We sell pool equipment online and want our own corded robotic pool cleaner for private in-ground pools. It travels by parcel, and most returns in this trade come from transit damage, leaks and awkward cleaning.

1. Scrub and vacuum floor and walls up to the water line, to 3.5 m deep. Cross the floor at 0.15 m/s or more and steer itself.
2. Move about 16 m³ of water an hour, catch grains of 0.15 mm, and hold 2.5 litres of debris or 1 kg wet.
3. Take in seeds of 10 mm, and pass over a drain cover 250 mm across that stands 10 mm proud.
4. Keep the dirt in when the power stops. The owner empties it from above without tools.
5. Ready to use from the box: at most 480 x 440 x 360 mm as packed and 9 kg, both without cable. In its carton it survives a 0.8 m drop.
6. Run from our poolside unit: 30 V DC, 5 A, 150 W at most, through our two-core floating cable, 9 mm in diameter.
7. Withstand a 300 N snatch on the carrying handle, 60 N sideways on it, 100 N from a hand leaning on it as packed, and 150 N on the cable. Water drains out by itself on lifting.
8. A 12 mm test finger must not reach the pump's moving parts, with the filter in or out.
9. Two-hour cycles in chlorinated or salt water up to 35 °C, with storage in the sun.
10. Scrubbing parts and cable can be replaced without opening any sealed electrics.
11. 30,000 a year, at a middle price: cost matters, but not ahead of returns.

---

**What the brief asks of the machine**

On a wall the cleaner must press itself on and carry its own weight, so it has to be nearly weightless in water. Out of water, the handle's 300 N governs. The supply allows 5 A for everything. Heights below are from the underside of the tracks.

**Decisions**

1. **Tracks.** On the lip of a step, four wheels 305 mm apart would let a low belly ground between them. A track bears along its whole lower run. Each track is TPU, 35 mm wide, round three PP-GF30 wheels. A two-wheel loop is too low: its return run would lie near 80 mm and rub on the idler gears, which reach 98 mm and stand flush with the band's inner edge. The third wheel, at 166 mm, lifts the band over them.

2. **One motor per track.** One motor for both sides cannot turn the robot on the spot. A brush roller driven at both ends would tie the tracks together, so the left track turns the front roller, the right track turns the rear one, and the other ends run free.

3. **Gears from the middle to the wheels.** Motors at the wheel axles would need sealed pods in the rollers' space. Instead both sit in one central block, and open gears of 18, 27, 27 and 33 teeth, module 2, lead outward.
   - Speed: 80 rpm x 18/33 = 43.6 rpm; 24 track pitches of 10.4 mm a turn give 0.18 m/s.
   - Torque: 1.6 N m x 33/18 = 2.9 N m at the wheel before losses. Jet and weight press with up to 13 N, so traction at a friction of 1 needs 6.5 N x 40 mm = 0.26 N m a side. The rest covers brush drag, grit and the water line.
   - Stall: the board limits each drive to 0.9 A, or about 1.8 N m, so a pinion tooth sees 1.8/0.018 = 100 N. On an idler that is 100/(8 x 2 x 0.35) = 18 MPa, against acetal's yield of about 60 MPa; fatigue is to be tested.
   - Bearings: the pinion runs in its own 20 mm acetal bush, which keeps the tooth force off the gearmotor.

4. **Pump upright in the centre, filter round it.** A vertical jet presses the tracks on floor or wall.
   - A filter stacked above the pump needs 67 mm of depth for 2.5 litres on 207 x 180 mm. On top of the 323 mm that the robot stands with its handle folded, that makes 390 mm, over the limit.
   - A filter beside the pump loses about 75 mm of depth and holds 207 x 104 x 96 mm = 2.1 litres, too little.
   - A ring-shaped basket holds the mean of 198 x 166 and 216 x 193 mm over 96 mm, less 0.6 litre for its cone: 3.0 litres.

5. **Axial impeller.** A lead of 62 mm at 2,800 rpm is 2.9 m/s. Over an annulus of 2,317 mm² that is 24 m³/h without slip; 16 m³/h is two thirds of it. The jet leaves at about 2 m/s, so 4.4 kg/s gives about 9 N. The motor is rated for 0.22 N m.

6. **Inlet path.** The belly stands 15 mm up and its inlet lip 14 mm. Measured square to its lean, the duct is nowhere tighter than about 18 mm. A rubber flap at its top shuts when the flow stops, so dirt stays in the basket.
   - Duct and basket each meet the deck on a ring of soft foam, 2.5 mm thick and squeezed by 0.8 mm. Hard mouldings over 200 mm wide, each perhaps 0.3 mm out of flat, would gape by up to 0.6 mm there and let grains of 0.15 mm past the cloths.
   - The deck is sunk by 1.7 mm round the duct's mouth to make room for the upper ring, since a higher flap could not open fully under the lid.
   - The upper ring pushes the basket up with about 8 kPa x 1,000 mm² = 8 N. Water that enters at 0.88 m/s leaves the basket at least 0.38 kPa below the pool's pressure. On the lid's 52,000 mm² that is 20 N, or 20 x 127/221 = 11 N at the ring, so the basket stays down if the foam presses with no more than 11 kPa; its grade has to be fixed.

7. **One sealed block.** Three motors and the board share a PP-GF30 housing and tray. Three shaft seals and one potted socket are its only other openings. Depth pressure closes the O-ring joint, and the 16 screws stand outside the ring. The pump motor is held between the tower and a padded cradle, so no screw pierces the wall.

8. **Trim.** Eight foam floats displace 4 x 81.6 + 2 x 168 + 2 x 47.1 = 757 cm³, about 7.4 N. The target weight in water is 3 to 4 N, counting the air that stays under the window, against the 9 N jet. Roller cores and handle flood and vent, since trapped air would float the robot.

9. **Brushes.** Blade tips reach 4 mm past the tracks and bend on the floor. Each TPE mat wraps a PVC core and hooks into a dovetail, so the owner can unwrap it.

10. **Folding handle.** Upright it would stand about 470 mm tall, too high for the box. Folded back it clears jet and basket. A 0.2 N m spring holds it down against 0.14 N m from its floats. Its two ASA shells meet in the plane of the pull, which spares the weld.

11. **Cable.** The pull ends in a flanged sleeve under the right handle bracket. The cable then runs down a deck notch to an elbow plug on the block. Inside, each motor lead has a keyed plug, and unlike sizes prevent harmful mix-ups.

**How it is made at 30,000 a year**

- Rigid parts are injection moulded, with walls mostly 2 to 2.8 mm and draft: ABS inside, ASA in the sun, PP-GF30 for frames and block, PBT-GF30 for axles, impeller, pinions and wheel gears, acetal for idlers and bushes, PC for the window.
- Tracks, brushes, drain flap and cable sleeve are moulded in TPU or TPE.
- Roller cores are sawn from extruded profile, floats from foam.
- Filter cloths, gaskets, pads and inlet flap are die-cut. The basket is moulded onto its cloths.
- Motor brackets and flap strip are stamped stainless; springs are wound from stainless wire.
- Bought: motors, seals, O-ring, socket, plugs, pins and screws.

**Order of assembly**

1. Fit seals, socket, gearmotors and pump motor in the housing. Add board, pad and O-ring to the tray, connect, close and leak-test.
2. Fit drain flap, nozzle, belly gasket and block in the chassis. Two bushes centre the block before it is screwed down; the pinions follow.
3. Build each track side on the bench. Screw both on from outside with the rollers between them, and snap on the side plates.
4. Plug in the cable; add floats, duct, its gasket, deck, the gasket under the basket, cowl, impeller, grille and end shells.
5. Latch the lid on the basket and lower both in.
6. Weld the handle round its floats and spring, and screw its brackets on.

For a new track, prise off the side plate. For a new cable, take out the basket, then the four bracket and four deck screws.

**Check against the brief**

1. Speed: met, 0.18 m/s at the motors' rated speed. Steering: separate drives turn it on the spot. How well it covers a pool, wall climbing and sealing at 3.5 m: to be tested.
2. Mesh 0.1 mm and 3.0 litres: met. Flow and a 1 kg load: to be tested. Grains of 0.15 mm: to be tested. At the duct's mouth the foam rings' squeeze of 0.8 mm covers the 2 x 0.3 = 0.6 mm by which the hard mouldings may gape, but only when new: the foam's lasting set has yet to be weighed against the 0.2 mm left.
3. Seeds: to be tested. Rigid clearance: met only for a cover within (294 - 250)/2 = 22 mm of the middle. The lowest point between the track frames, apart from the soft blades, is the brush mat at 12.5 mm, and the frames stand 294 mm apart. Farther off, a frame's fixed edge, 3 mm up, strikes the cover; it needs a ramp, or proof that its round nose slides over. Over a 10 mm cover the blades must fold into 2.5 mm, so crossing it is to be tested.
4. Met: flap, push button and lift-out basket.
5. Ready to use: met, it is packed whole and only the handle folds. Size: met, about 431 x 395 x 323 mm with the handle folded. Mass: met at an estimated 8 kg. Drop: to be tested; at 50 g the 0.95 kg pump motor puts 470 N on its pad. The carton's cushion isn't in the model yet, and needs at least 800/50 = 16 mm of travel for that.
6. Met in normal running: 3 + 0.7 + 0.7 = 4.4 A, and 132 W. Not shown with both drives stalled at their limit of 0.9 A: 3 + 0.9 + 0.9 = 4.8 A, and 144 W, leaves 0.2 A for the limits' scatter and for a pump that exceeds its rated 3 A on a full basket. Both are to be measured. A limit of 1.5 A would give a drive 3 N m, but take 3 + 1.5 + 0.7 = 5.2 A with one stalled and 6 A with both. The limit of 0.9 A leaves about 3 x 0.9/1.5 = 1.8 N m against grit and brush drag, to be tested.
7. To be tested.
   - Snatch: 300 N x 312/4 mm on the grip's 1,437 mm³ is 16 MPa.
   - Leaning: 100 N x 199 mm, shared by four stop lugs, gives about 24 MPa on each.
   - Sideways: 60 N on one pivot head is about 1.2 MPa.
   - Cable: 150 N shears the sleeve's flange at about 1.7 MPa, since the bracket's notch is open on one side.
   - Draining: flap and vents are provided.
8. Met: cowl slots are 8 mm wide, and the largest circle between the grille's vanes is 10.5 mm.
9. To be tested, above all the heat of the sealed motors, acetal in chlorine, and the wet springs of 301 and 304 steel, which salt can pit; 316 would resist better.
10. Met: neither job opens the block.
11. Not costed. The many moulds are the main outlay.

**Trade-offs I accept**

- The track has no tensioner. A stall pulls up to 3.3 N m / 40 mm = 83 N before losses, and the teeth hold an estimated 150 N, which no sum backs: stretched to only about 30 N, the track may go slack and skip. A stall test must decide whether it needs a tensioner.
- Lowered dead level, the robot traps air and sinks slowly until rocked.
- Air left in the handle takes an estimated 0.03 N m of the spring's small margin. The 0.03 N m left may not cover the spring's scatter, so its preload has to be checked and perhaps raised.
- There are no encoders; the board judges a stall by current alone. A limit of 0.9 A lies only 0.2 A above a drive's rated 0.7 A, so whether the board can tell a stall from a hard pull is to be tested.

design.py (build123d, millimetres) builds the pieces and their assembly, and ends with product, the parts list, where each made piece names the folder of its shop programs. Its other words: bodies: what moves as one, the first standing still; joins: how the copies of a body hold; joints: a tree, each at 0 in the pose drawn; after: joints that move first; holds_by: the pair that keeps a setting, or hand, or load; stops: copies that meet at the end of a range; couples: gears, screws, belts and cables; rolls: how it runs on the floor; springs: their two ends; cables: drawn only; order: each copy with the way it comes from, and how far; show: about six seconds of the product at work; comes_out: pulls right out; along: threaded on before the wire is fixed; bends: pressed aside as the other moves; in_place: wound, tied or threaded where it sits; limbs: a latch, tab or flap that bends as part of its piece; yearly: how many are made in a year; spec: the ratings, loads, sizes and flows of such a product; drives: what moves each axis; tools: tool points with their payload. Part 1 of 4:

FILE: design.py
"""Front is -y; the body pieces are built about the pump's axis, the track pieces about their axles."""

import functools
import math

from build123d import *


WALL, THIN, DRAFT, PLAY = 2.6, 2.2, 0.6, 0.3
PILOT = {2.9: 2.3, 3.5: 2.7, 4.2: 3.3}  # cored holes for thread-forming screws
CLEAR = {2.9: 3.2, 3.5: 3.9, 4.2: 4.6, 3: 3.4, 4: 4.5}
CORNER, THIN_CORNER, ROOT = 1.2, 0.8, 0.5  # radii inside the corners of walls, of thin walls, and at the roots of ribs and lips
GATE_W, GATE_SINK = 6, 0.7  # room for a gate's vestige, where another piece lies close
SHUT_OFF = 4  # degrees by which a window's edge leans from the pull, where a mould's halves shut on each other
SIDES = (-1, 1)
HALF_TURNS = [Rot(0, 0, 180), Rot(0, 0, 0)]  # for the left and the right side

# Running gear; y, z in the side view, x from the middle of the robot
WHEELBASE, AXLE_Z, TOP_AXLE_Z = 305, 42, 166
AXLES = [(-WHEELBASE / 2, AXLE_Z, 0), (WHEELBASE / 2, AXLE_Z, 0), (0, TOP_AXLE_Z, 0)]
SLOPE_RUN = math.hypot(WHEELBASE / 2, TOP_AXLE_Z - AXLE_Z)
SLOPE = math.degrees(math.atan2(TOP_AXLE_Z - AXLE_Z, WHEELBASE / 2))
TRACK_X, TRACK_W, TRACK_R, TREADS, TREAD_DEPTH = 176.5, 35, AXLE_Z, 37, 1.7
WHEEL_R, WHEEL_IN, WHEEL_OUT, WHEEL_WEB = 38, -16.5, 15.5, 3.5
WHEEL_TEETH, TRACK_TEETH, TOOTH_H, GUIDE_W, GUIDE_H = 24, 91, 2.4, 4, 2.2  # inner teeth and guide rib of the track
RIM_R = WHEEL_R + 1.5  # the track is drawn slack, and the rims stretch it by 1 %: about 30 N of tension in TPU of 90 Shore A
TRACK_PITCH = (WHEELBASE + 2 * SLOPE_RUN) / (TRACK_TEETH - WHEEL_TEETH)
WHEEL_PHASE = (0.5 - WHEELBASE / 2 / TRACK_PITCH % 1) * 360 / WHEEL_TEETH
FRAME_X, FRAME_R, FRAME_DEPTH, FRAME_TAB = 147, 39, 11, (26, 53)
PLATE_X, PLATE_R, PLATE_T, PLATE_DEPTH, PLATE_TAB, PLATE_CREASE = 197.5, 37.4, 2.4, 14, (41, 67), 48
TAB_R, TOWER_H = 47.3, 36
FRAME_SCREWS, FRAME_BOSS_D, FRAME_BOSS_X = [(s * y, z) for y, z in ((62, 118), (86, 30)) for s in SIDES], 8.6, 157  # they go in from outside, under the side plate
# The cup beside the gears locates the frame, and the other lower one is slotted toward it. The upper cups, the top collar and the far screws have room for the mouldings' scatter
FRAME_DATUM, FRAME_FLOAT, FRAME_HOLE_D, TOP_COLLAR_D = FRAME_SCREWS[3], 1.4, 5.4, 35.8
PLATE_HOOKS, PLATE_PEGS, HOOK_W = [(s * y, z, way) for y, z, way in ((85, 106, 1), (58, 28, -1)) for s in SIDES], [(s * 30, 118) for s in SIDES], 7  # y, z and whether the barb points up
JOURNAL_D, SHOULDER_D, BUSH_D, BUSH_L, BUSH_FLANGE, BUSH_FLANGE_D, HEX_AF, HUB_AF = 20, 26, 25, 16, 2, 30, 15, 21
HUB_START, AXLE_END = BUSH_L + PLAY, TRACK_X + WHEEL_WEB - FRAME_X
CAP_D, CAP_H = 25, 10.5
# Each side has its own gearmotor, which steers the robot. A pinion and two idlers lead to one lower wheel: the front one on the left, the rear one on the right
MODULE, PINION_TEETH, IDLER_TEETH, GEAR_TEETH, GEAR_W, GEAR_X, BACKLASH = 2, 18, 27, 33, 8, 151, 0.3
IDLER_Y = [MODULE * ((PINION_TEETH + IDLER_TEETH) / 2 + k * IDLER_TEETH) for k in range(2)]
GEAR_REACH = MODULE * (IDLER_TEETH + GEAR_TEETH) / 2
GEAR_SLOPE = math.degrees(math.acos((WHEELBASE / 2 - IDLER_Y[1]) / GEAR_REACH))
DRIVE_Z = AXLE_Z + GEAR_REACH * math.sin(math.radians(GEAR_SLOPE))
STUB_D, STUB_H = 8, GEAR_X + GEAR_W + PLAY - FRAME_X
PINION_BUSH_X, DRIVE_PIN_X, DRIVE_PIN = GEAR_X - 1 - BUSH_FLANGE, 131.5, 16

# Brush rollers
BRUSH_L, BRUSH_R, BLADE_ROWS, BLADE_PITCH, BLADE_W, BLADE_ROOT, BLADE_TIP = 280, 46, 16, 26, 19, 1.6, 1
MAT_R, MAT_T, MAT_TURN, MAT_SEAM, TONGUE, TONGUE_PITCH = 29.5, 2.4, 45, 1.2, (6, 80), 95
SEAM_ANGLE = 180 / BLADE_ROWS
CORE_D, CORE_L, CORE_WALL, CORE_BORE, DOG_L = 55, 278, 2, 20, 14
CHANNEL_W, CHANNEL_FLOOR, CHANNEL_LEAN = 18, 21.2, 25  # a dovetail in the core, for the mat's two hooks
CHANNEL_TURN = Rot(0, 0, MAT_TURN + SEAM_ANGLE)
# The cores flood and drain through windows in their end flanges, and on through holes in the track frames, inside the collars
END_WINDOW_D, END_WINDOW_CORNER, END_SPOKE_W, FRAME_VENT_D, FRAME_VENT_R = (28, 44), 2, 6, 7, 21

# Chassis
BELLY_Z, TUB_TOP, TUB_X, TUB_Y, TUB_CORNER, BELLY_Y, ARCH_Z, PAD_X = 15, 185, 143, 142, 40, 98.6, 76, 145.4
UPSTAND_Y, UPSTAND_TOP = 21.8, 218.5
INLET_W, INLET_Y, INLET_D = 212, -52, 29
DUCT_WALL, FLOOR_Z, DECK_TOP, SEAT_Z = 2.2, BELLY_Z + WALL, TUB_TOP + WALL, 196
DUCT_GASKET_T, DUCT_GASKET_SQUEEZE = 2.5, 0.8  # one under the deck and one on it; the deck is sunk round the duct's mouth to make room for the upper one
DUCT_GASKET_ROOM = DUCT_GASKET_T - DUCT_GASKET_SQUEEZE
DUCT_TOP = TUB_TOP - 2 * DUCT_GASKET_ROOM
DUCT = [(FLOOR_Z, INLET_Y, INLET_W, INLET_D), (62, -81, 200, 22), (DUCT_TOP, -103, 203, 25)]  # z, y, clear width and depth
DECK_SCREWS = [(sx * 56, sy * 148.5) for sy in SIDES for sx in SIDES]
# Trim: with the air that stays under the window, the robot weighs 3 to 4 N in water and lies level; the jet's 9 N then hold it on a wall
BODY_FLOAT, BODY_FLOAT_Z, SIDE_FLOAT, SIDE_FLOAT_AT = (85, 20, 48), 146, (80, 28, 75), (-60, 138)
DRAIN_X, DRAIN_Z, DRAIN_PEG_X, DRAIN_PEG_Z, DRAIN_PEG_D, FLAP_T = (-44, 0, 44), 22.5, (-54, -18, 18, 54), 42, 3, 1.5

# Sealed motor block; heights above the ground
TRAY_X, TRAY_Y, JOINT_Z, FLANGE_X, FLANGE_Y, FLANGE_T, BLOCK_WALL = 129, 33, 46, 140, 47, 5, 2.8
HOOD_X, HOOD_Y, HOOD_TOP = 117.4, 34, 90
CORD, GROOVE_W, GROOVE_DEPTH, GROOVE_R, GROOVE_X, GROOVE_Y = 3, 4, 2.3, 0.5, 130.5, 37  # ISO 3601 face groove for an O-ring of 3
FLANGE_LINE, GUSSET_Y = 43.2, 29
BLOCK_SCREWS = [(x, s * FLANGE_LINE) for x in (-130, -78, -26, 26, 78, 130) for s in SIDES] + [(sx * 136.5, sy * 20.5) for sx in SIDES for sy in SIDES]
BLOCK_PEGS, BLOCK_PEG_D, BLOCK_PEG_SLOT, FLANGE_HOLE_D = [(s * 104, s * FLANGE_LINE) for s in SIDES], 3.6, 1.2, 4.3  # one peg stands in a hole, the other in a slot that points at it
BLOCK_EARS, EAR_HOLE_D = [(sx * 120, sy * 53) for sx in SIDES for sy in SIDES], 5.2
BELLY_GASKET_T, BELLY_GASKET_W, BELLY_GASKET_SQUEEZE = 3, 3.4, 0.8
BELLY_GASKET_Z = JOINT_Z - FLANGE_T - BELLY_GASKET_T + BELLY_GASKET_SQUEEZE  # it is glued on a wall of the chassis, and the tray's flange presses it
SHAFT_D, SHAFT_FLAT, SEAL_D, SEAL_W, SEAL_FACE_X = 8, 7, 22, 7, 128  # seats for DIN 3760 shaft seals 8 x 22 x 7
PUMP_D, PUMP_L, PUMP_FACE_Z, PUMP_PILOT, PUMP_PCD, PUMP_PIN_D, TOWER_TOP = 57, 90, 127, 22, 38, 4, 130.5
PUMP_HOLES = [(s * PUMP_PCD / 2, 0) for s in SIDES]
PUMP_PAD, PUMP_PAD_SQUEEZE = (40, PUMP_D, 3), 0.5
CRADLE_Z = PUMP_FACE_Z - PUMP_L - PUMP_PAD[2] + PUMP_PAD_SQUEEZE
NECK_TOP = TOWER_TOP + SEAL_W + 0.5
GEARMOTOR_D, GEARMOTOR_L, GEARMOTOR_X, GEARMOTOR_PILOT, GEARMOTOR_PCD, GEARMOTOR_SHAFT, GEARBOX_RATIO = 37, 80, 112, (12, 8), 31, 28, 60
MOUNT_T, MOUNT_Z, MOUNT_SCREWS, MOUNT_HOLE_D = 1.5, DRIVE_Z + 11, [(103, s * 25.5) for s in SIDES], 4.4
INLET_SOCKET_AT, INLET_SOCKET_Y, INLET_THREAD, INLET_PITCH, INLET_GRIP = (52, 70), 41.6, 16, 1.5, 8  # x, z and face of the supply socket, M16 x 1.5
BOARD, BOARD_AT, BOARD_HOLES = (86, 54, 1.6), (80, 0, 26), [(sx * 38.5, sy * 22.5) for sx in SIDES for sy in SIDES]
BOARD_CORNER, BOARD_HOLE_D = 3, 3.2
SOCKETS = {"J1": (34, 11.5), "J2": (-36, 9), "J3": (-36, -9), "J4": (34, -11)}  # supply, pump, left drive, right drive
# Supply, pump and drives have unlike plugs, so that no lead fits where it does harm: JST VH of three ways less the middle pin, JST VH and JST XA
# pitch of the poles, the header's depth and length, height with the plug, pin, and hole in the board
SUPPLY_PLUG, PUMP_PLUG, DRIVE_PLUG = (7.92, 8.6, 11.8, 16, 1.14, 1.7), (3.96, 8.6, 8.6, 16, 1.14, 1.7), (2.5, 6.4, 7.5, 9.7, 0.64, 0.95)
PLUGS = {"J1": SUPPLY_PLUG, "J2": PUMP_PLUG, "J3": DRIVE_PLUG, "J4": DRIVE_PLUG}

# Pump
COWL_BORE, COWL_FOOT_Z, COWL_FOOT_T, COWL_FOOT_R, COWL_SCREW_R, COWL_ANGLES = 58.4, 141, 2.4, 27.8, 24.5, (90, 210, 330)
COWL_LIP_Z, COWL_SLOTS, COWL_SLOT_W = 162, 16, 8  # too narrow for a finger
GRILLE_Z, GRILLE_TOP, GRILLE_D, VANES, SOCKET_DEPTH = 196, 225, 62.6, 12, 9
BARB_Z, BARB, BARB_ANGLES = 200, 0.45, (60, 180, 300)  # the grille snaps into three windows of the cowl
IMPELLER_Z, IMPELLER_D, IMPELLER_H, IMPELLER_BORE, IMPELLER_LEAD, IMPELLER_BLADES, BLADE_SWEEP = 166, 56.4, 19, 16, 62, 3, 88

# Top of the robot: one spherical crown over lid, window and bail
CROWN_Z, CROWN_R, PAD_RISE = 240, 620, 1.5
LID_QUARTER = [(58, 163, 2), (65, 157.5, 2), (95, 150.5, 200), (121.5, 139, 3), (124.6, 80, 600)]
WINDOW_HALF = [(0, -122, 500), (95.5, -110, 32), (101, -20, 600), (96, 82, 20), (0, 91, 500)]
COLLAR_R, OUTLET_R, FUNNEL_Z, WINDOW_RIDGE_X, LID_SKIRT = 49, 32.2, 220, 72, 5.8
BAIL_Y, BAIL_Z, BAIL_T, BAIL_IN, BAIL_OUT, BAIL_RANGE, KNUCKLE_R = -1, 224, 8, 107, 124.3, 90, 3.7
KEY_D, KEY_TIP_D, KEY_TIP_X, KEY_L, KEY_BLADE, KEY_GLUE = 4.8, 3.6, 102.6, 4.8, 8, 0.1
BAIL_PAD, BAIL_PAD_AT = (9, 20, 7.5), (114.8, 20)
BAIL_INNER = [(BAIL_IN, 93, 20), (0, 105, 450)]
BAIL_OUTER = [(BAIL_OUT, 40, 300), (121.5, 112, 14), (0, 120.6, 600)]
BUTTON_RIM, BUTTON_RISE, ROCKER_X = 216, PAD_RISE + 0.8, 20
BUTTON_PLAN = [(-29, 121, 3), (29, 121, 3), (24, 141, 5), (-24, 141, 5)]
BUTTON_Y, BUTTON_Z, BUTTON_RANGE, BUTTON_SPRING_Y, POCKET_X, POCKET_REAR, POCKET_Z = 126, 209.5, 8, 135.5, 29.6, 144, 205.6
LUG_Y, LUG_Z, LUG_W, LUG_RANGE, LUG_SPRING, LUG_TAB, LUG_SEAT_Z = 150.5, 206, 30, 20, 7.5, 1.4, 216
DOWEL_D, BUTTON_SEAT_Z, LATCH_Y, LATCH_Z = 3, 223.6, 122.6, 227.4  # hinge pins, spring seat and latch

# Filter basket
BASKET_Z, BASKET_WALL, RIM_TOP, MESH_T = 98, 2, 203, 0.3
BASKET_FLOOR, BASKET_MOUTH = (99, -62, 104), (108, -82, 111)  # inside: half width, front, rear
LEDGE_Z = SEAT_Z + 2.4
CONE_FOOT_R, CONE_TOP_R, CONE_ROUND, CONE_BORE, CONE_WINDOW_TOP, CONE_RIBS = 44, 35.6, 35, 64.6, 204, 6
SILL_R, SILL_TOP, BASKET_FOOT, MESH_SEAM = 49, 106, 2.5, 1.5
SEAL_X, SEAL_FRONT, SEAL_REAR, SEAL_CORNER, GASKET_T, GASKET_W, GASKET_SQUEEZE = 113.5, -134, 116.5, 14, 5, 7, 1.7
CONE_TOP, CONE_GASKET_D, CONE_GASKET_BORE = FUNNEL_Z - GASKET_T + GASKET_SQUEEZE, 75, GRILLE_D - 0.8
FLAP_X, FLAP_Y, FLAP_Z, FLAP_HINGE, FLAP_RANGE, FLAP_SQUEEZE = 104.5, (-129, -88), DECK_TOP + 2.4, -118, 70, 0.25
STRIP, STRIP_Y, STRIP_HOLES, FLAP_POST_D = (180, 9, 1.5), -124, (-84, -28, 28, 84), 5
FLAP_SCREWS, STRIP_Z = [(x, STRIP_Y) for x in STRIP_HOLES], FLAP_Z + FLAP_T - FLAP_SQUEEZE
# Hook and catch meet on a circle about the lug's pin, so that no load can turn the lug open
CATCH_Y, HOOK_REACH = 146.6, 2.7
HOOK_TIP = (CATCH_Y - HOOK_REACH - LUG_Y, SEAT_Z - LUG_Z)
HOOK_ROOT = (CATCH_Y - LUG_Y, -math.sqrt(math.hypot(*HOOK_TIP) ** 2 - (CATCH_Y - LUG_Y) ** 2))

# End shells: the front panel is turned about an upright axis; reach from the middle of the robot, height
SHELL_Y, SHELL_Z, PANEL_AXIS, SHIELD_RISE, TAB_T = 25, 116, 135, 1.8, 2.4
PANEL = [(174, 100), (180.5, 117), (183.5, 140), (182.5, 165), (178.5, 188), (173.5, 202.5), (166.5, 211.5), (152, 221)]
SHIELD = [(70, 240), (72, 200, 120), (67, 164, 90), (43, 129, 44), (0, 123.5, 150)]  # at y = -150; its edge slopes by 35 degrees
# The cheek fans round an axis across the robot: angle, then x and radius of its foot, crest and outer edge, and its bulge
CHEEK_AXIS = (10, 80)
CHEEK = [(84, 125.5, 147.5, 138, 150.5, 157.2, 140.5, 1), (68, 125.5, 156.5, 138, 159, 156.4, 147, 1), (55, 125, 172, 136.5, 174.5, 155, 158, 2), (46, 123.5, 188.5, 133.5, 192.5, 153, 168, 3),
         (40, 120.5, 200.5, 129, 205, 151.5, 174, 4), (34, 113.5, 203, 121.5, 208, 149.5, 175.5, 5), (27, 105.5, 196.5, 112.5, 203.5, 146, 171, 6), (19, 96, 189, 101.5, 198, 142, 164, 7), (7, 78, 178, 83, 191, 135.5, 153, 8)]
WING_CUT = [(0, 209), (-98, 186, 30), (-126, 142, 20), (-130, 100), (0, 100)]

# Handle, in its own frame: x across, y from the pivot to the grip, z from the seam
PIVOT_Z, HANDLE_REST, HANDLE_RANGE, PIVOT_D, ARM_X = 235, 13, 77, 18, 160.5
GRIP_Y, GRIP_D, GRIP_BOW = 199, 32, 1000
# inner rim x, y; outer rim x, y; half height; width of the inner rounding, and how full it is
ARM = [(ARM_X, -18, 186.5, -18, 6.5, 4, 0.8), (ARM_X, 0, 187, 0, 13.5, 4, 0.85), (ARM_X, 25, 187.5, 25, 18.5, 4, 0.9), (160, 65, 187.5, 65, 24, 5, 0.9), (156.5, 105, 186, 110, 28, 8, 0.9),
       (150, 131, 183.5, 154, 31, 15, 0.86), (143, 146, 179.5, 198, 32.5, 30, 0.8), (138, 152, 174.5, 219, 33, 42, 0.76), (133, 156, 162, 229, 33, 47, 0.75), (126, 159.5, 144, 232, 33, 48, 0.74),
       (100, 166.5, 104, 234, 33, 48, 0.74), (52, 173, 52, 235, 33, 48, 0.74)]
GRIP_GAP = [(57, 150), (61, 200, 60), (104, 244)]
OVAL = [(138, 80, 50, 15.5), (192, 97, 69, 21)]  # x, then middle, half length and half height of the liner's outside
DIMPLE_AT, HANDLE_PINS = (174, 16), [(174, 16), (163, 190), (84, 190)]
HANDLE_FLOAT_D, HANDLE_FLOAT_X, HANDLE_FLOAT_Y, HANDLE_SADDLE_L = 50, (112, 136), 203, 36  # the air passes behind the floats' saddles
HANDLE_VENT_X, HANDLE_VENT_Y, HANDLE_VENT_W, HANDLE_VENT_H = 124, (222, 240), 4, 28  # the vents reach up to the folded handle's highest corner
STOP_R, STOP_T, STOP_X = 12, 6, 152.8  # two stop lugs on each pivot
HEAD_D, HEAD_X, PIVOT_NECK_D, PIVOT_BORE, HUB_X = 17, (147.8, 150), 13, 8.6, 152.4  # each pivot's head stands behind a fork of the chassis
# A torsion spring of 0.2 N m keeps the handle folded and out of the jet, against the 0.14 N m of its floats
COIL_WIRE, COIL_R, COIL_PITCH, COIL_TURNS, COIL_PRELOAD, COIL_X, COIL_LEG, TANG_R, TANG_L = 1.5, 5.5, 1.6, 14, 115, 157, 25, 2, 3.6
POST_X, POST_W = (145, 167), 6
BRACKET_IN, BRACKET_OUT, BRACKET_Z, HOOD_FOOT, HOOD_FLARE, HOOD_FACE = 125.5, 156.8, 206.5, 209.6, 4, ARM_X - 0.5
BRACKET_PITCH, BRACKET_SCREW_Z, HOOD_WALL = 20, 214, 3.4
BRACKET_SCREWS = [(s * BRACKET_PITCH / 2, BRACKET_SCREW_Z) for s in SIDES]
CABLE_D, CABLE_AT, SLEEVE_BEAD_Z, SLEEVE_TOP = 9, (134.5, -12), 254, 284
SLEEVE_SEAT, SLEEVE_NECK_D, SLEEVE_FLANGE, DECK_CABLE_X = (224.4, 228.6), 11.4, (16, 4), 137.3


def tan(degrees):
    return math.tan(math.radians(degrees))


def polar(radius, degrees):
    return radius * math.cos(math.radians(degrees)), radius * math.sin(math.radians(degrees))


def outline(corners, inset=0.0, z=0.0):
    """A closed wire through corners (x, y) or (x, y, radius), moved inward by inset."""
    points = [Vector(c[0], c[1], z) for c in corners]
    hand = math.copysign(1, sum(p.cross(q).Z for p, q in zip(points, points[1:] + points[:1])))
    turns = []
    for k, (corner, p) in enumerate(zip(corners, points)):
        a, b = (p - points[k - 1]).normalized(), (points[(k + 1) % len(points)] - p).normalized()
        p = p + Vector(0, 0, hand).cross(a + b) * (inset / (1 + a.dot(b)))
        if len(corner) > 2:
            radius, half = max(corner[2] - inset * math.copysign(1, hand * a.cross(b).Z), 0.2), math.acos(a.dot(b)) / 2
            turns.append((p - a * radius * math.tan(half), p + (b - a).normalized() * radius * (1 / math.cos(half) - 1), p + b * radius * math.tan(half)))
        else:
            turns.append((p,))
    edges = []
    for turn, following in zip(turns, turns[1:] + turns[:1]):
        if len(turn) > 1:
            edges.append(Edge.make_three_point_arc(*turn))
        edges.append(Edge.make_line(turn[-1], following[0]))
    return Wire(edges)


def span(x0, x1, y0, y1, radius=0):
    return [(x, y, radius) if radius else (x, y) for x, y in ((x0, y0), (x1, y0), (x1, y1), (x0, y1))]


def rect(width, depth, radius=0, at=(0, 0)):
    return span(at[0] - width / 2, at[0] + width / 2, at[1] - depth / 2, at[1] + depth / 2, radius)


def both_sides(half):
    """An outline from its right half."""
    return half + [(-c[0], *c[1:]) for c in half[::-1] if c[0]]


def hexagon(across_flats):
    return [polar(across_flats / math.sqrt(3), 30 + 60 * k) for k in range(6)]


def prism(corners, z0, z1, draft=0.0, inset=0.0):
    """An outline drawn from z0 to z1; it narrows on the way by the draft angle."""
    if not draft:
        return Solid.extrude(Face(outline(corners, inset, z0)), (0, 0, z1 - z0))
    return Solid.make_loft([outline(corners, inset, z0), outline(corners, inset + abs(z1 - z0) * tan(draft), z1)], ruled=True)


def turned(profile, angle=360):
    """An outline (radius, z) revolved about z."""
    return Solid.revolve(Plane.XZ * Face(outline(profile)), angle, Axis.Z)


def rod(d, z0, z1, draft=0.0, at=(0, 0)):
    return Pos(*at) * turned([(0, z0), (d / 2, z0), (d / 2 - abs(z1 - z0) * tan(draft), z1), (0, z1)])


def slot(d, longer, z0, z1, draft=0.0, at=(0, 0)):
    """A rod that is drawn out along x."""
    return prism(rect(d + longer, d, d / 2 - 0.1, at), z0, z1, draft) if longer else rod(d, z0, z1, draft, at)


def collar(bore, d, z0, z1, draft=DRAFT):
    """A ring wall that thins from z0 to z1."""
    lean = abs(z1 - z0) * tan(draft)
    return turned([(bore / 2, z0), (d / 2, z0), (d / 2 - lean, z1), (bore / 2 + lean, z1)])


def sector(r0, r1, z0, z1, a0, a1):
    return Rot(0, 0, a0) * turned(span(r0, r1, z0, z1), a1 - a0)


def pilot(screw, mouth, floor, at=(0, 0)):
    """The cored hole for a thread-forming screw, with its lead-in."""
    r, way = PILOT[screw] / 2, math.copysign(1, floor - mouth)
    return Pos(*at) * turned([(0, mouth), (r + 0.45, mouth), (r + 0.05, mouth + 0.5 * way), (r + 0.05 - abs(floor - mouth) * tan(DRAFT), floor), (0, floor)])


def flatted(z0, z1, play=0.0, draft=0.0):
    """A motor shaft of 8 with its flat of 7, or a bore for it."""
    return rod(SHAFT_D + play, z0, z1, draft) & prism(span(-6, 6, -6, SHAFT_FLAT - (SHAFT_D - play) / 2), z0, z1, draft)


def cut(*tools):
    add(list(tools), mode=Mode.SUBTRACT)


def keep(tool):
    add(tool, mode=Mode.INTERSECT)


def inside_corners(part, z=None, longer=0):
    """The edges along which two faces meet in a sharp inside corner: all that are longer than that, or those that lie level at z."""
    sides = {}
    for face in part.faces():
        for edge in face.edges():
            sides.setdefault(edge, []).append(face)
    corners = ShapeList()
    for edge, faces in sides.items():
        if len(faces) == 2 and edge.length > longer and (z is None or all(abs((edge @ t).Z - z) < 0.01 for t in (0, 0.5, 1))):
            a, b = (face.normal_at(edge @ 0.5) for face in faces)
            if a.cross(b).dot(edge % 0.5) < -0.7:
                corners.append(edge)
    return corners


def top_rounded(solid, radius):
    return solid.fillet(radius, solid.faces().sort_by(Axis.Z)[-1].edges())


def rooted(rib, radius):
    """An upright rib or wall with fillets all round its foot."""
    box = rib.bounding_box()
    floor = prism(span(box.min.X - 5, box.max.X + 5, box.min.Y - 5, box.max.Y + 5), box.min.Z, box.min.Z - 1)
    standing = rib + floor
    return standing.fillet(radius, inside_corners(standing, box.min.Z)) - floor


def ribbed(room, ribs, radius):
    """A piece's room less the ribs or walls that stand in it, with fillets at their roots."""
    left = room.cut(*ribs).solid()
    return left.fillet(radius, new_edges(room, *ribs, combined=left))


def evenly(rows, count):
    """Rows at even steps on a curve through the given ones that never overshoots them."""
    steps = [max(abs(v - u) for u, v in zip(a, b)) for a, b in zip(rows, rows[1:])]
    rates = [[(v - u) / h for u, v in zip(a, b)] for a, b, h in zip(rows, rows[1:], steps)]
    slopes = [rates[0], *([2 * p * q / (p + q) if p * q > 0 else 0 for p, q in zip(a, b)] for a, b in zip(rates, rates[1:])), rates[-1]]
    out = []
    for i in range(count):
        s, k = i * sum(steps) / (count - 1), 0
        while k < len(steps) - 1 and s > steps[k]:
            s, k = s - steps[k], k + 1
        t, h = s / steps[k], steps[k]
        out.append([(1 + 2 * t) * (1 - t) ** 2 * a + t * (1 - t) ** 2 * h * p + t * t * (3 - 2 * t) * b + t * t * (t - 1) * h * q for a, b, p, q in zip(rows[k], rows[k + 1], slopes[k], slopes[k + 1])])
    return out


# ---------------------------------------------------------------- track sides: z points out of the robot


def on_track(distance, radius):
    """The place that far round the track from the middle of its lower run, measured at radius; x runs along it and -y out of it."""
    legs = [(WHEELBASE / 2, 180 - SLOPE), (SLOPE_RUN, 2 * SLOPE), (SLOPE_RUN, 180 - SLOPE), (WHEELBASE, 0)]
    place = Pos(0, AXLE_Z)
    for run, turn in legs:
        if distance <= run:
            return place * Pos(distance, 0)
        place, distance = place * Pos(run, 0), distance - run
        if distance <= radius * math.radians(turn):
            return place * Rot(0, 0, math.degrees(distance / radius))
        place, distance = place * Rot(0, 0, turn), distance - radius * math.radians(turn)


def tab_places(tab):
    """On both sloping runs, that far up from the lower axles; y points out of the track."""
    return [Pos(s * WHEELBASE / 2, AXLE_Z) * Rot(0, 0, -s * SLOPE) * Pos(-s * sum(tab) / 2, 0) for s in SIDES]


def track_tab(tab, root, back, way, reach):
    """A hook over the track's edge: a web from radius root, and a lip that reaches along the axles."""
    profile = [(root, back), (TAB_R, back, 3), (TAB_R - 0.2, back + way * reach), (TAB_R - 2.3, back + way * reach), (TAB_R - 2.6, back + way * 2.6, THIN_CORNER), (root, back + way * 2.6)]
    length = tab[1] - tab[0]
    plan = [(-length / 2, back - way), (length / 2, back - way), (length / 2 - 0.4, back + way * reach, 3), (0.4 - length / 2, back + way * reach, 3)]
    return (Plane.YZ * prism(profile, -length, length)) & (Plane.XZ * prism(plan, 0, -60))


def track_section():
    """Across the track, about a wheel's axis: a crowned band with its guide rib."""
    edge = TRACK_W / 2
    with BuildSketch(Plane.YZ) as section:
        with BuildLine():
            Polyline((1.1 - TRACK_R, edge), (-WHEEL_R, edge), (-WHEEL_R, GUIDE_W / 2), (GUIDE_H - WHEEL_R, GUIDE_W / 2 - 0.4), (GUIDE_H - WHEEL_R, 0.4 - GUIDE_W / 2),
                     (-WHEEL_R, -GUIDE_W / 2), (-WHEEL_R, -edge), (1.1 - TRACK_R, -edge))
            ThreePointArc((1.1 - TRACK_R, -edge), (-TRACK_R, 0), (1.1 - TRACK_R, edge))
        make_face()
    return section.sketch.face()


def track_length(radius):
    return WHEELBASE + 2 * SLOPE_RUN + 2 * math.pi * radius


def make_track():
    a, b, pitch_r = Vector(0, AXLE_Z - WHEEL_R), Vector(WHEELBASE / 2, 0), WHEEL_TEETH * TRACK_PITCH / 2 / math.pi
    path = Wire([Edge.make_line(a, a + b), *outline(AXLES, -WHEEL_R).edges().sort_by(Axis.Y)[1:], Edge.make_line(a - b, a)])
    groove = [(-5.6, -18), (-2.4, -18), (-1.2, -7), (4.3, 7), (5.6, 18), (2.4, 18), (1.2, 7), (-4.3, -7)]
    notch = [(-4.2, 18), (-2.3, 3, 2), (2.3, 3, 2), (4.2, 18)]
    tread = [[(-x, z) for x, z in groove], notch, groove, [(c[0], -c[1], *c[2:]) for c in notch]]
    tread = [Plane.XZ * prism(shape, TRACK_R - TREAD_DEPTH, TRACK_R + 2) for shape in tread]
    tooth = prism([(-2.2, -WHEEL_R - 0.5), (2.2, -WHEEL_R - 0.5), (1.4, TOOTH_H - WHEEL_R), (-1.4, TOOTH_H - WHEEL_R)], WHEEL_IN + 1, 0.6 - GUIDE_W / 2)
    section = Pos(0, AXLE_Z) * track_section()
    with BuildPart() as track:
        sweep(section, path)
        add([on_track(k * TRACK_PITCH, pitch_r) * tooth for k in range(TRACK_TEETH)])
        cut(*[on_track((k + 0.5) / (4 * TREADS) * track_length(TRACK_R), TRACK_R) * tread[k % 4] for k in range(4 * TREADS)])
    return track.part


def wheel_notches():
    """For the track's teeth"""
    floor = WHEEL_R - TOOTH_H - 0.1
    notch = prism([(floor, -2.4), (RIM_R + 1, -3.8), (RIM_R + 1, 3.8), (floor, 2.4)], WHEEL_IN, -1, DRAFT)
    return [Rot(0, 0, (k + 0.5) * 360 / WHEEL_TEETH) * notch for k in range(WHEEL_TEETH)]


def make_wheel():
    web, groove, crown = WHEEL_WEB + WALL, GUIDE_W / 2 + PLAY, 0.5
    hub_end = FRAME_X + HUB_START - TRACK_X
    with BuildPart() as wheel:
        add(turned([(0, WHEEL_WEB), (25, WHEEL_WEB), (33.8, 10.9, THIN_CORNER), (34.1, WHEEL_IN), (RIM_R - 1, WHEEL_IN), (RIM_R - crown, WHEEL_IN + 0.6), (RIM_R, -groove), (WHEEL_R - GUIDE_H - 0.2, 0.4 - groove),
                    (WHEEL_R - GUIDE_H - 0.2, groove - 0.4), (RIM_R, groove), (RIM_R - crown, WHEEL_OUT, 0.8), (35.4, WHEEL_OUT, 1), (24, web, 8), (0, web)]))
        spoke = (Pos(0, -46.5) * collar(59.4, 65.4, web - 0.5, 16, 1.5)) & turned([(0, web - 0.5), (24, web - 0.5), (35.8, 13.5), (35.8, WHEEL_OUT - 0.3), (12, 13.5), (0, 13.5)])
        with PolarLocations(0, 3):
            add(spoke)
        fillet(inside_corners(wheel.part).filter_by_position(Axis.Z, WHEEL_WEB, WHEEL_OUT), ROOT)
        cut(*wheel_notches())
        with PolarLocations(0, 3):
            add(prism(rect(11.5, 8, 2, (0, 19.5)), web - 0.5, web + 1.6, 2))
            cut(prism(rect(8, 4.6, 1, (0, 19.5)), WHEEL_WEB - 1, web + 2, -1))
        add(prism(hexagon(HUB_AF), WHEEL_WEB, hub_end, DRAFT))
        add(prism(hexagon(HUB_AF + 2.4), WHEEL_WEB, WHEEL_WEB - GATE_SINK, 30))  # a shoulder keeps the wheel gear's gate off the web
        cut(prism(hexagon(HEX_AF + 0.1), hub_end, WHEEL_WEB, DRAFT), rod(CLEAR[4.2], 0, 10), prism(hexagon(HEX_AF + 1.1), hub_end, hub_end + 0.6, 45))
    return wheel.part


def make_hub_cap():
    r = CAP_D / 2
    with BuildPart() as cap:
        add(turned([(CLEAR[4.2] / 2, 0), (7.2, 0), (7.5, 7.2), (r, 6.4), (r, 8.6, 1), (8, CAP_H, 5), (5.2, CAP_H), (4.9, THIN), (CLEAR[4.2] / 2, THIN)]))
        with PolarLocations(4.9, 6):
            cut(turned([(0, 7), (0.7, 7), (1.7, CAP_H + 0.5), (0, CAP_H + 0.5)]))
    return cap.part


def bush_key(play):
    return prism(span(-1.2 - play, 1.2 + play, BUSH_D / 2 - 1, BUSH_D / 2 + 1 + play), 0, 6 + 3 * play, DRAFT)


def bush_seat(play=0.0):
    return rod(BUSH_D + play, 0, BUSH_L, DRAFT) + bush_key(0.1 + play)


def make_bush():
    """Its key keeps it from turning, and the shoulder of the axle or pinion from creeping out"""
    bore, lean = (JOURNAL_D + PLAY) / 2, (BUSH_L + BUSH_FLANGE) * tan(DRAFT)
    r = BUSH_D / 2 + 0.04
    with BuildPart() as bush:
        add(turned([(bore + 0.5, -BUSH_FLANGE), (BUSH_FLANGE_D / 2, -BUSH_FLANGE), (BUSH_FLANGE_D / 2, 0), (r, 0), (r - (BUSH_L - 0.5) * tan(DRAFT), BUSH_L - 0.5), (r - 0.6, BUSH_L), (bore - lean, BUSH_L), (bore, 0.5 - BUSH_FLANGE)]))
        add(bush_key(0))
    return bush.part


def axle_room(start):
    return turned([(0, start), (7.4, start), (7, HUB_START - 3), (5.3, HUB_START - 1), (5.1, AXLE_END - 2.5), (3.7, AXLE_END - 2.5), (3.5, AXLE_END - 15), (0, AXLE_END - 15)])


def axle(start):
    """Journal, shoulder and hexagon that all six wheels sit on; z = 0 is the frame's inner face."""
    shoulder = -BUSH_FLANGE - PLAY
    with BuildPart() as shaft:
        add(rod(SHOULDER_D, shoulder - 2.5, shoulder))
        add(rod(JOURNAL_D, shoulder, HUB_START, DRAFT))
        add(prism(hexagon(HEX_AF), HUB_START, AXLE_END - 0.6, DRAFT))
        add(prism(hexagon(HEX_AF - 0.36), AXLE_END - 0.6, AXLE_END, 40))
        cut(axle_room(start), pilot(4.2, AXLE_END, AXLE_END - 13))
    return shaft.part


def make_top_axle():
    with BuildPart() as top:
        add(axle(-BUSH_FLANGE - PLAY - 2.5))
    return top.part


END_FACE, END_FLANGE_D = CORE_L / 2 + 0.2 - FRAME_X, CORE_D - 2


def end_window():
    """One of four, between the spokes of a roller's end flange."""
    faces = END_FACE, END_FACE + 2.5
    window = (collar(*END_WINDOW_D, *faces, 0) & prism(span(END_SPOKE_W / 2, CORE_D, END_SPOKE_W / 2, CORE_D), *faces)).solid()
    return window.fillet(END_WINDOW_CORNER, window.edges().filter_by(Axis.Z))


def make_roller_pivot():
    """An axle with a flange and a stub, on which the roller's core turns freely"""
    tip = END_FACE - DOG_L
    with BuildPart() as end:
        add(axle(tip))
        add(rod(END_FLANGE_D, END_FACE, END_FACE + 2.5))
        add(turned([(0, END_FACE + 4), (SHOULDER_D / 2, END_FACE + 4), (SHOULDER_D / 2, END_FACE), (CORE_BORE / 2 - 0.15, END_FACE), (CORE_BORE / 2 - 0.3, tip + 0.6), (CORE_BORE / 2 - 0.8, tip), (0, tip)]))
        cut(axle_room(tip))
        with PolarLocations(0, 4):
            cut(end_window())
    return end.part


def make_roller_end():
    """The geared wheel's axle: a pivot with two dogs that drive the core by its web and channel"""
    tip, r = END_FACE - DOG_L, CORE_D / 2 - CORE_WALL - PLAY
    gaps = [prism(rect(CORE_D, width + 0.2, at=(s * CORE_D / 2, 0)), END_FACE, tip, -DRAFT) for s, width in zip(SIDES, (CORE_WALL, CHANNEL_W + 2 * CORE_WALL))]
    with BuildPart() as end:
        add(make_roller_pivot())
        add(CHANNEL_TURN * collar(2 * r - 5.2, 2 * r, END_FACE, tip).cut(*gaps))
    return end.part


def channel_side(x, inset=0.0):
    return x, CHANNEL_W / 2 - (x - CHANNEL_FLOOR) * tan(CHANNEL_LEAN) - inset


def core_profile():
    body, side = CHANNEL_W / 2 + CORE_WALL, [channel_side(CHANNEL_FLOOR), channel_side(CORE_D / 2)]
    with BuildSketch() as profile:
        Circle(CORE_D / 2)
        Circle(CORE_D / 2 - CORE_WALL, mode=Mode.SUBTRACT)
        Circle(CORE_BORE / 2 + CORE_WALL)
        Rectangle(CORE_D - CORE_WALL, CORE_WALL)
        add(Face(outline(span(CHANNEL_FLOOR - CORE_WALL, CHANNEL_FLOOR + 3.5, -body, body))))
        cut(Face(outline([*[(x, -y) for x, y in side], *side[::-1]])))
        Circle(CORE_BORE / 2, mode=Mode.SUBTRACT)
        with Locations((0, CORE_BORE / 2)):
            Rectangle(3, 4 * CORE_WALL, mode=Mode.SUBTRACT)  # lets the air out of the bore
    return profile.sketch


def make_roller_core():
    with BuildPart() as core:
        extrude(core_profile(), CORE_L / 2, both=True)
    return core.part


def mat_seam():
    """It runs between two rows of blades, round three tongues."""
    middle, half = polar(MAT_R - MAT_T / 2, SEAM_ANGLE)[1], MAT_SEAM / 2
    steps = [-BRUSH_L / 2, *[k * TONGUE_PITCH + s * TONGUE[1] / 2 for k in (-1, 0, 1) for s in SIDES], BRUSH_L / 2]
    path = [(middle + (-1) ** k * TONGUE[0] / 2, z) for k, run in enumerate(zip(steps, steps[1:])) for z in run]
    return [Plane.YZ * prism(span(min(y0, y1) - half, max(y0, y1) + half, z0 - half, z1 + half), 0, MAT_R + 1) for (y0, z0), (y1, z1) in zip(path, path[1:])]


def make_brush():
    """An open mat in TPE of 50 Shore A. It is pulled round the core and hooked into its channel at both edges, so a worn one is changed in place."""
    count, root, tip = round((BRUSH_L - BLADE_W) / BLADE_PITCH) + 1, CORE_D / 2, CHANNEL_FLOOR + 0.6
    blade = prism([(MAT_R - 0.5, -BLADE_ROOT / 2), (BRUSH_R, -BLADE_TIP / 2), (BRUSH_R, BLADE_TIP / 2), (MAT_R - 0.5, BLADE_ROOT / 2)], -BLADE_W / 2, BLADE_W / 2)
    hook = [channel_side(root, 1.8), channel_side(root), channel_side(tip + 0.6), channel_side(tip, 1), channel_side(tip, 2.6)]
    with BuildPart() as brush:
        add(turned(span(MAT_R - MAT_T, MAT_R, -BRUSH_L / 2, BRUSH_L / 2)))
        cut(*mat_seam())
        add([Rot(0, 0, SEAM_ANGLE) * prism([(x, s * y) for x, y in hook], 1 - CORE_L / 2, CORE_L / 2 - 1) for s in SIDES])
        add([Rot(0, 0, row * 360 / BLADE_ROWS) * Pos(0, 0, (k - (count - 1 - row % 2) / 2) * BLADE_PITCH) * blade for row in range(BLADE_ROWS) for k in range(count - row % 2)])
    return brush.part


def gear_outline(teeth, phase):
    """Involute teeth, 20 degrees; the first points at phase."""
    pitch_r = MODULE * teeth / 2
    base, tip, root = pitch_r * math.cos(math.radians(20)), pitch_r + MODULE, pitch_r - 1.25 * MODULE
    unwound = lambda r: math.degrees(math.tan(a := math.acos(min(base / r, 1))) - a)
    half = lambda r: 90 / teeth - math.degrees(BACKLASH / 4 / pitch_r) + unwound(pitch_r) - unwound(r)
    radii = [max(base, root + 0.3) + (tip - max(base, root + 0.3)) * k / 4 for k in range(5)]
    edges = []
    for k in range(teeth):
        a, step = phase + k * 360 / teeth, 360 / teeth
        rise, fall = [polar(r, a - half(r)) for r in radii], [polar(r, a + half(r)) for r in radii[::-1]]
        edges += [Edge.make_spline(rise), Edge.make_line(rise[-1], fall[0]), Edge.make_spline(fall), Edge.make_three_point_arc(fall[-1], polar(root, a + step / 2), polar(radii[0], a + step - half(radii[0])))]
    return Face(Wire(edges))


PINION_SEAT, PINION_FLOOR = GEARMOTOR_SHAFT + GEARMOTOR_X - GEAR_X, 3.5
PINION_END = SEAL_FACE_X + 0.5 - GEAR_X


def make_pinion():
    """Its hub runs in a bush of the motor housing, which takes the tooth force off the gearmotor; the shaft's cross pin drives it"""
    with BuildPart() as pinion:
        extrude(gear_outline(PINION_TEETH, 0), GEAR_W, dir=(0, 0, 1))
        add(rod(JOURNAL_D, 0, PINION_END + 0.5, DRAFT))
        add(rod(JOURNAL_D - 2 * abs(PINION_END + 0.5) * tan(DRAFT), PINION_END + 0.5, PINION_END, 45))
        cut(collar(JOURNAL_D, 26, GEAR_W, 2.6, 1), rod(14, GEAR_W, PINION_SEAT + PINION_FLOOR, DRAFT), rod(CLEAR[4], 0, PINION_END))
        cut(rod(SHAFT_D + 0.15, PINION_SEAT, PINION_END, -DRAFT), rod(SHAFT_D + 1.4, PINION_END, PINION_END + 1, 45))
        cut(prism(rect(DOWEL_D + 0.15, DRIVE_PIN + 0.4), DRIVE_PIN_X + DOWEL_D / 2 + PLAY - GEAR_X, PINION_END, -DRAFT))
    return pinion.part


def make_idler_gear():
    with BuildPart() as idler:
        extrude(gear_outline(IDLER_TEETH, 0), GEAR_W, dir=(0, 0, 1))
        cut(collar(13.4, 44, GEAR_W, 5.3, 1), collar(13.4, 44, 0, 2.7, 1))
        cut(rod(STUB_D + 0.2, 0, GEAR_W), rod(STUB_D + 1, 0, 0.5, 45))
    return idler.part


GEAR_WEB, GEAR_END = FRAME_X + HUB_START - GEAR_X, TRACK_X + WHEEL_WEB - GATE_SINK - GEAR_X - 0.1


def make_wheel_gear():
    phase = 180 - GEAR_SLOPE + (180 - GEAR_SLOPE * IDLER_TEETH) / GEAR_TEETH - WHEEL_PHASE
    with BuildPart() as gear:
        extrude(gear_outline(GEAR_TEETH, phase), GEAR_W, dir=(0, 0, 1))
        add(rod(59.6, GEAR_W, GEAR_WEB + WALL, 1))
        add(rod(28.4, GEAR_WEB, GEAR_END, DRAFT))
        cut(rod(55, 0, GEAR_WEB, 1), prism(hexagon(HUB_AF + 0.1), GEAR_END, GEAR_WEB, DRAFT))
        for z, radius in ((GEAR_W, ROOT), (GEAR_WEB, CORNER), (GEAR_WEB + WALL, CORNER)):
            fillet(inside_corners(gear.part, z), radius)
    return gear.part


TOWERS = [at[:2] for at in PLATE_HOOKS] + PLATE_PEGS
CUP_DEPTH, HOOK_SEAT = FRAME_BOSS_X - FRAME_X, FRAME_X + TOWER_H - PLATE_X


def tower(at, inset=0.0):
    return rod(15.4 - 2 * inset, -1 if inset else 0, TOWER_H - inset, 1.5, at)


def cup(at, wall=0.0, depth=None, draft=DRAFT):
    """It sits on a boss of the chassis: close, slotted or free"""
    lower = at[1] == FRAME_DATUM[1]
    return slot(FRAME_BOSS_D + 0.2 + 2 * wall + FRAME_FLOAT * (not lower), FRAME_FLOAT * (lower and at != FRAME_DATUM), 0, depth or CUP_DEPTH + wall, draft, at)


def hook_places():
    return [Pos(y, z) * Rot(0, 0, 90 - 90 * way) for y, z, way in PLATE_HOOKS]

def make_track_frame():
    gears = [(y, DRIVE_Z, IDLER_TEETH) for y in IDLER_Y] + [(*AXLES[1][:2], GEAR_TEETH)]
    dips = [rod(MODULE * (teeth + 3), GEAR_X - FRAME_X - 0.6, FRAME_DEPTH, -DRAFT, (y, z)) for y, z, teeth in gears]
    with BuildPart() as frame:
        add(prism(AXLES, FRAME_DEPTH, 0, 1, -FRAME_R))
        fillet(frame.edges().group_by(Axis.Z)[0], 3)
        cut(prism(AXLES, FRAME_DEPTH, WALL, 1, WALL - FRAME_R))
        fillet(inside_corners(frame.part), CORNER)
        with Locations([a[:2] for a in AXLES]):
            add(rod(BUSH_D + 2 * WALL, 0, BUSH_L - 0.2, DRAFT))
        with Locations([a[:2] for a in AXLES[:2]]):
            add(collar(51, 56, 0, END_FACE + 3, 1))
        with Locations(AXLES[2][:2]):
            add(collar(31, TOP_COLLAR_D, 0, -4.5, 1))
        add([cup(at, WALL) for at in FRAME_SCREWS] + [tower(at) for at in TOWERS])
        fillet(inside_corners(frame.part, WALL), CORNER)
        fillet(inside_corners(frame.part, 0), ROOT)
        for s in SIDES:  # stiffening ribs, which dip under the gears
            for (y0, z0), (y1, z1) in (((143, 34), (0, 25)), ((142, 52), (10, 160))):
                rib = rooted(prism(span(0, math.hypot(y1 - y0, z1 - z0), -0.9, 0.9), WALL, FRAME_DEPTH - 1, DRAFT), ROOT)
                add((Pos(s * y0, z0) * Rot(0, 0, math.degrees(math.atan2(z1 - z0, s * (y1 - y0)))) * rib).cut(*dips))
        with Locations([(y, DRIVE_Z) for y in IDLER_Y]):
            add(rod(13, 0, GEAR_X - FRAME_X - 0.1))
            add(rod(STUB_D, 0, STUB_H))
            cut(pilot(4.2, STUB_H, 1.5))
        with Locations(tab_places(FRAME_TAB)):
            add(track_tab(FRAME_TAB, FRAME_R - 1.5, FRAME_DEPTH - 2.6, 1, 12))
        cut(*[Pos(*a) * bush_seat() for a in AXLES], rod(MODULE * (PINION_TEETH + 3), 0, FRAME_DEPTH, at=(0, DRIVE_Z)))
        for (y, z, _), start in zip(AXLES[:2], (90, -90)):  # one of each roller's vents is uppermost on the floor, and one on a wall
            with Locations((y, z)), PolarLocations(FRAME_VENT_R, 3, start, 180, endpoint=True):
                cut(rod(FRAME_VENT_D, 0, WALL))
        cut(*[cup(at) for at in FRAME_SCREWS], *[tower(at, THIN) for at in TOWERS])
        cut(*[cup(at, 0.5, 0.6, 45) for at in FRAME_SCREWS], *[rod(CLEAR[4.2] if at == FRAME_DATUM else FRAME_HOLE_D, 0, TOWER_H, at=at) for at in FRAME_SCREWS])
        cut(*[rod(CLEAR[4.2], 0, TOWER_H, at=at) for at in PLATE_PEGS], *[at * prism(span(-HOOK_W / 2 - 0.2, HOOK_W / 2 + 0.2, -1.2, 1.2), 0, TOWER_H) for at in hook_places()])
    return frame.part


def plate_face(depth):
    """All that lies behind the side plate's face, that far in: a flat with a sloping lower band and a scoop round each wheel."""
    behind = Plane.YZ * prism([(-40, -40), (260, -40), (260, -depth), (PLATE_CREASE, -depth), (-40, -depth - 4.4)], -240, 240)
    return behind.cut(*[Pos(y, z, -depth * 1.1) * turned([(0, -6.5), (WHEEL_R, -6.5), (reach + 2, 1), (0, 1)]) for (y, z, _), reach in zip(AXLES, (55, 55, 45))])


def make_side_plate():
    post, catch = HOOK_SEAT, HOOK_SEAT - THIN - 0.1
    # Four snap hooks, 0.6 deep, hold the plate on the frame's towers, and their sloping backs let it be prised off; two pegs locate it
    barb = [(1.95, -1.8), (1.8, post), (1.1, post), (1.1, catch), (1.8, catch - 0.35), (1.78, catch - 0.8), (0.6, catch - 3.6), (-0.1, catch - 3.6), (-0.3, -1.8)]
    hook = (Plane.YZ * prism(barb, -HOOK_W, HOOK_W)) & prism(rect(HOOK_W + 0.2, 8), -1.8, catch - 4, DRAFT)
    fin = Plane.XZ * prism(both_sides([(4.5, -1.8), (4.3, post), (2.1, post), (2.05, post - 3), (1.4, post - 4)]), -2, 2) & prism(rect(12, 1.8), -1.8, post - 5, DRAFT)
    behind = plate_face(PLATE_T).solid()
    crease = behind.edges().filter_by(GeomType.CIRCLE).group_by(Axis.Z)[-1].filter_by_position(Axis.Y, TOP_AXLE_Z - 50, TOP_AXLE_Z + 50)  # of the top wheel's scoop
    with BuildPart() as plate:
        add(prism(AXLES, 0, -PLATE_DEPTH, 1, -PLATE_R))
        fillet(plate.edges().group_by(Axis.Z)[-1], PLATE_T)
        keep(plate_face(0))
        cut(prism(AXLES, -PLATE_DEPTH, 1, 1, THIN + 0.1 - PLATE_R) & behind.fillet(2 * CORNER, crease))
        for (y, z, _), angle, blunt in zip(AXLES, (SLOPE / 2, 180 - SLOPE / 2, -90), (9, 9, -11)):
            cut(rod(2 * RIM_R + 2, 1, -20, -DRAFT, (y, z)), Pos(y, z) * Rot(0, 0, angle) * prism(span(-60, blunt, -60, 60), 1, -20, -DRAFT))
        fillet(inside_corners(plate.part), THIN_CORNER)
        with Locations(hook_places()):
            add(hook)
        with Locations(PLATE_PEGS):
            add(fin + Rot(0, 0, 90) * fin)
        fillet(inside_corners(plate.part, longer=12), ROOT)
        fillet(inside_corners(plate.part).filter_by_position(Axis.Z, -6, 0), ROOT)
        with Locations(tab_places(PLATE_TAB)):
            add(track_tab(PLATE_TAB, PLATE_R - 1.8, 0.2, -1, 13))
    return plate.part


# ---------------------------------------------------------------- chassis

TUB_PLAN = rect(2 * TUB_X, 2 * TUB_Y, TUB_CORNER)
TRAY_PLAN = rect(2 * TRAY_X, 2 * TRAY_Y, 4)
UPSTAND_PAD = both_sides([(36, 141, 4), (36, 174, 6), (UPSTAND_Y - 0.9, TUB_TOP - 1), (UPSTAND_Y - 0.9, UPSTAND_TOP - 0.35)])  # carries the handle's load past the axle's hole


def tub_side(z):
    return TUB_X + (z - BELLY_Z) * tan(DRAFT)


def tub_end(z):
    return TUB_Y + (z - BELLY_Z) * tan(DRAFT)


def tub_body(inset, top):
    """The tub's outside, or with an inset its room: a flat belly that arches over both brushes."""
    side_view = both_sides([(BELLY_Y, BELLY_Z, 4), (BELLY_Y + 0.8, ARCH_Z, 40), (170, 134), (170, 260)])
    return prism(TUB_PLAN, BELLY_Z - 1, top, -DRAFT, inset + tan(DRAFT)) & (Plane.YZ * prism(side_view, -160, 160, inset=inset))


def duct_section(row, grow=0.0):
    z, y, width, depth = row
    return rect(width + 2 * grow, depth + 2 * grow, 4 + grow, (0, y))


def duct_body(rows, inside=False):
    return Solid.make_loft([outline(duct_section(row, 0 if inside else DUCT_WALL), z=row[0]) for row in rows], ruled=True)


def belly_rib(x0, x1, y0, y1):
    return prism(span(x0 - 0.8, x1 + 0.8, y0 - 0.8, y1 + 0.8), BELLY_Z + 0.2, BELLY_Z - 1, 10)


def handle_fork():
    """It stands in the groove of the handle's pivot and against the bracket's hub, so that the pivot can't be pulled out"""
    half, foot = PIVOT_NECK_D / 2 + PLAY, BRACKET_SCREW_Z + 3
    prongs = both_sides([(10, foot), (9.7, PIVOT_Z + 4, 0.8), (half + 0.7, PIVOT_Z + 4), (half + 0.05, PIVOT_Z + 2), (half, PIVOT_Z - half, half - 0.1)])
    return (Plane.YZ * prism(prongs, 140, 160)) & prism(span(HEAD_X[1] + PLAY, HUB_X - 0.05, -20, 20), foot, PIVOT_Z + 5, DRAFT)


def make_chassis():
    flanks = [turn * Plane.YZ.location for turn in HALF_TURNS]
    with BuildPart() as tub:
        add(tub_body(0, UPSTAND_TOP))
        cut(tub_body(WALL, UPSTAND_TOP + 1))
        for out in flanks:
            add([out * rod(FRAME_BOSS_D + 2 * (FRAME_X - TUB_X) * tan(DRAFT), TUB_X - 0.5, FRAME_BOSS_X - 0.5, DRAFT, at) for at in FRAME_SCREWS])
            add(out * rod(BUSH_D + 2 * WALL, tub_side(DRIVE_Z) - 1, PINION_BUSH_X, DRAFT, (0, DRIVE_Z)))
        fillet(inside_corners(tub.part), CORNER)
        cut(*[Plane.YZ * prism([(s * (UPSTAND_Y + 0.4), TUB_TOP), (s * 170, TUB_TOP), (s * 170, 230), (s * (UPSTAND_Y - 0.1), 230)], -160, 160) for s in SIDES])
        for turn, out in zip(HALF_TURNS, flanks):
            add([out * rod(FRAME_BOSS_D - 0.2, FRAME_BOSS_X - 0.5, FRAME_BOSS_X, 45, at) for at in FRAME_SCREWS])
            cut(out * Pos(0, DRIVE_Z, PINION_BUSH_X) * Rot(0, 180, 0) * bush_seat(0.25))
            add(out * prism(UPSTAND_PAD, TUB_X + 0.5, FRAME_X - PLAY, DRAFT))
            add(out * prism(rect(BRACKET_PITCH + 8.4, 8.2, 4, (0, BRACKET_SCREW_Z)), TUB_X + 1, HOOD_FACE - HOOD_WALL, DRAFT))
            cut(out * prism(rect(BRACKET_PITCH - 8.4, 3.6, 1.2, (0, BRACKET_SCREW_Z)), HOOD_FACE - HOOD_WALL, FRAME_X - PLAY, DRAFT))
            add(turn * handle_fork())
            add([out * prism(rect(40, 2, at=(k * 80, z)), tub_side(z) - 1, FRAME_X - PLAY, 5) for k in SIDES for z in range(140, 180, 10)])  # louvre ribs
            cut(*[out * pilot(4.2, FRAME_BOSS_X, TUB_X + 1.5, at) for at in FRAME_SCREWS], *[out * pilot(4.2, HOOD_FACE - HOOD_WALL, PAD_X, at) for at in BRACKET_SCREWS], out * rod(TOP_COLLAR_D + FRAME_FLOAT, 130, 150, at=(0, TOP_AXLE_Z)))
        add([belly_rib(x, x, 44, 94) for x in (-120, 0, 120)] + [belly_rib(x, x, -94, -44 if x else -80) for x in (-120, 0, 120)])
        add(prism(duct_section(DUCT[0], 2.4), BELLY_Z + 0.2, BELLY_Z - 1, 10))
        add(rooted(prism(span(-INLET_W / 2 - 4.4, INLET_W / 2 + 4.4, INLET_Y - INLET_D / 2 - 6, -TRAY_Y, 3), FLOOR_Z, FLOOR_Z + 2.5), ROOT))  # seat of the duct
        add(rooted(prism(TRAY_PLAN, FLOOR_Z, BELLY_GASKET_Z, DRAFT, -THIN), CORNER))  # a wall round the motor tray, up to its gasket
        cut(prism(span(-INLET_W / 2 - 2.4, INLET_W / 2 + 2.4, INLET_Y - INLET_D / 2 - 4, -TRAY_Y - THIN, 2), FLOOR_Z, FLOOR_Z + 3))
        cut(prism(rect(2 * GATE_SINK, GATE_W, at=(INLET_W / 2 + 2.4, INLET_Y)), FLOOR_Z, FLOOR_Z + 3))  # room for the nozzle's gate
        cut(prism(duct_section(DUCT[0]), FLOOR_Z, 10, -1), prism(TRAY_PLAN, BELLY_Z, JOINT_Z, -DRAFT, -0.36))
        cut(*[prism(span(*sorted((sx * (TRAY_X - 4), sx * (TUB_X - 2))), sy * TRAY_Y - 0.8, sy * TRAY_Y + 0.8), BELLY_Z, BELLY_Z + 0.6, 30) for sx in SIDES for sy in SIDES])  # the tray's seams run on across the belly
        for x, y in BLOCK_EARS:
            add(rooted(rod(8.8, FLOOR_Z, JOINT_Z - FLANGE_T, DRAFT, (x, y)), THIN_CORNER))
            cut(pilot(4.2, JOINT_Z - FLANGE_T, FLOOR_Z + 2, (x, y)))
        for x, y in DECK_SCREWS:
            add(rod(8.4, TUB_TOP, TUB_TOP - 13, 1, (x, y)))
            add(prism(rect(3, 4.4, at=(x, math.copysign(144.6, y))), TUB_TOP, TUB_TOP - 13, 1))
            cut(pilot(4.2, TUB_TOP, TUB_TOP - 11.5, (x, y)))
        cut(*[Plane.XZ * prism(rect(36, 6, 2, (x, DRAIN_Z)), -94, -102) for x in DRAIN_X])
        cut(*[Plane.XZ * rod(DRAIN_PEG_D, -94, -102, at=(x, DRAIN_PEG_Z)) for x in DRAIN_PEG_X])
    return tub.part


DRAIN_LEAN = math.degrees(math.atan2(0.8, ARCH_Z - BELLY_Z))
DRAIN_PLACE = Pos(0, BELLY_Y + (DRAIN_Z - BELLY_Z) * tan(DRAIN_LEAN), DRAIN_Z) * Rot(0, 0, 180) * Rot(90 + DRAIN_LEAN, 0, 0)
DRAIN_FLAP = span(-66, 66, -5, DRAIN_PEG_Z - DRAIN_Z + 5, 2)
INLET_FLAP = both_sides([(FLAP_X, FLAP_Y[0], 10), (FLAP_X, FLAP_Y[1], 7)])
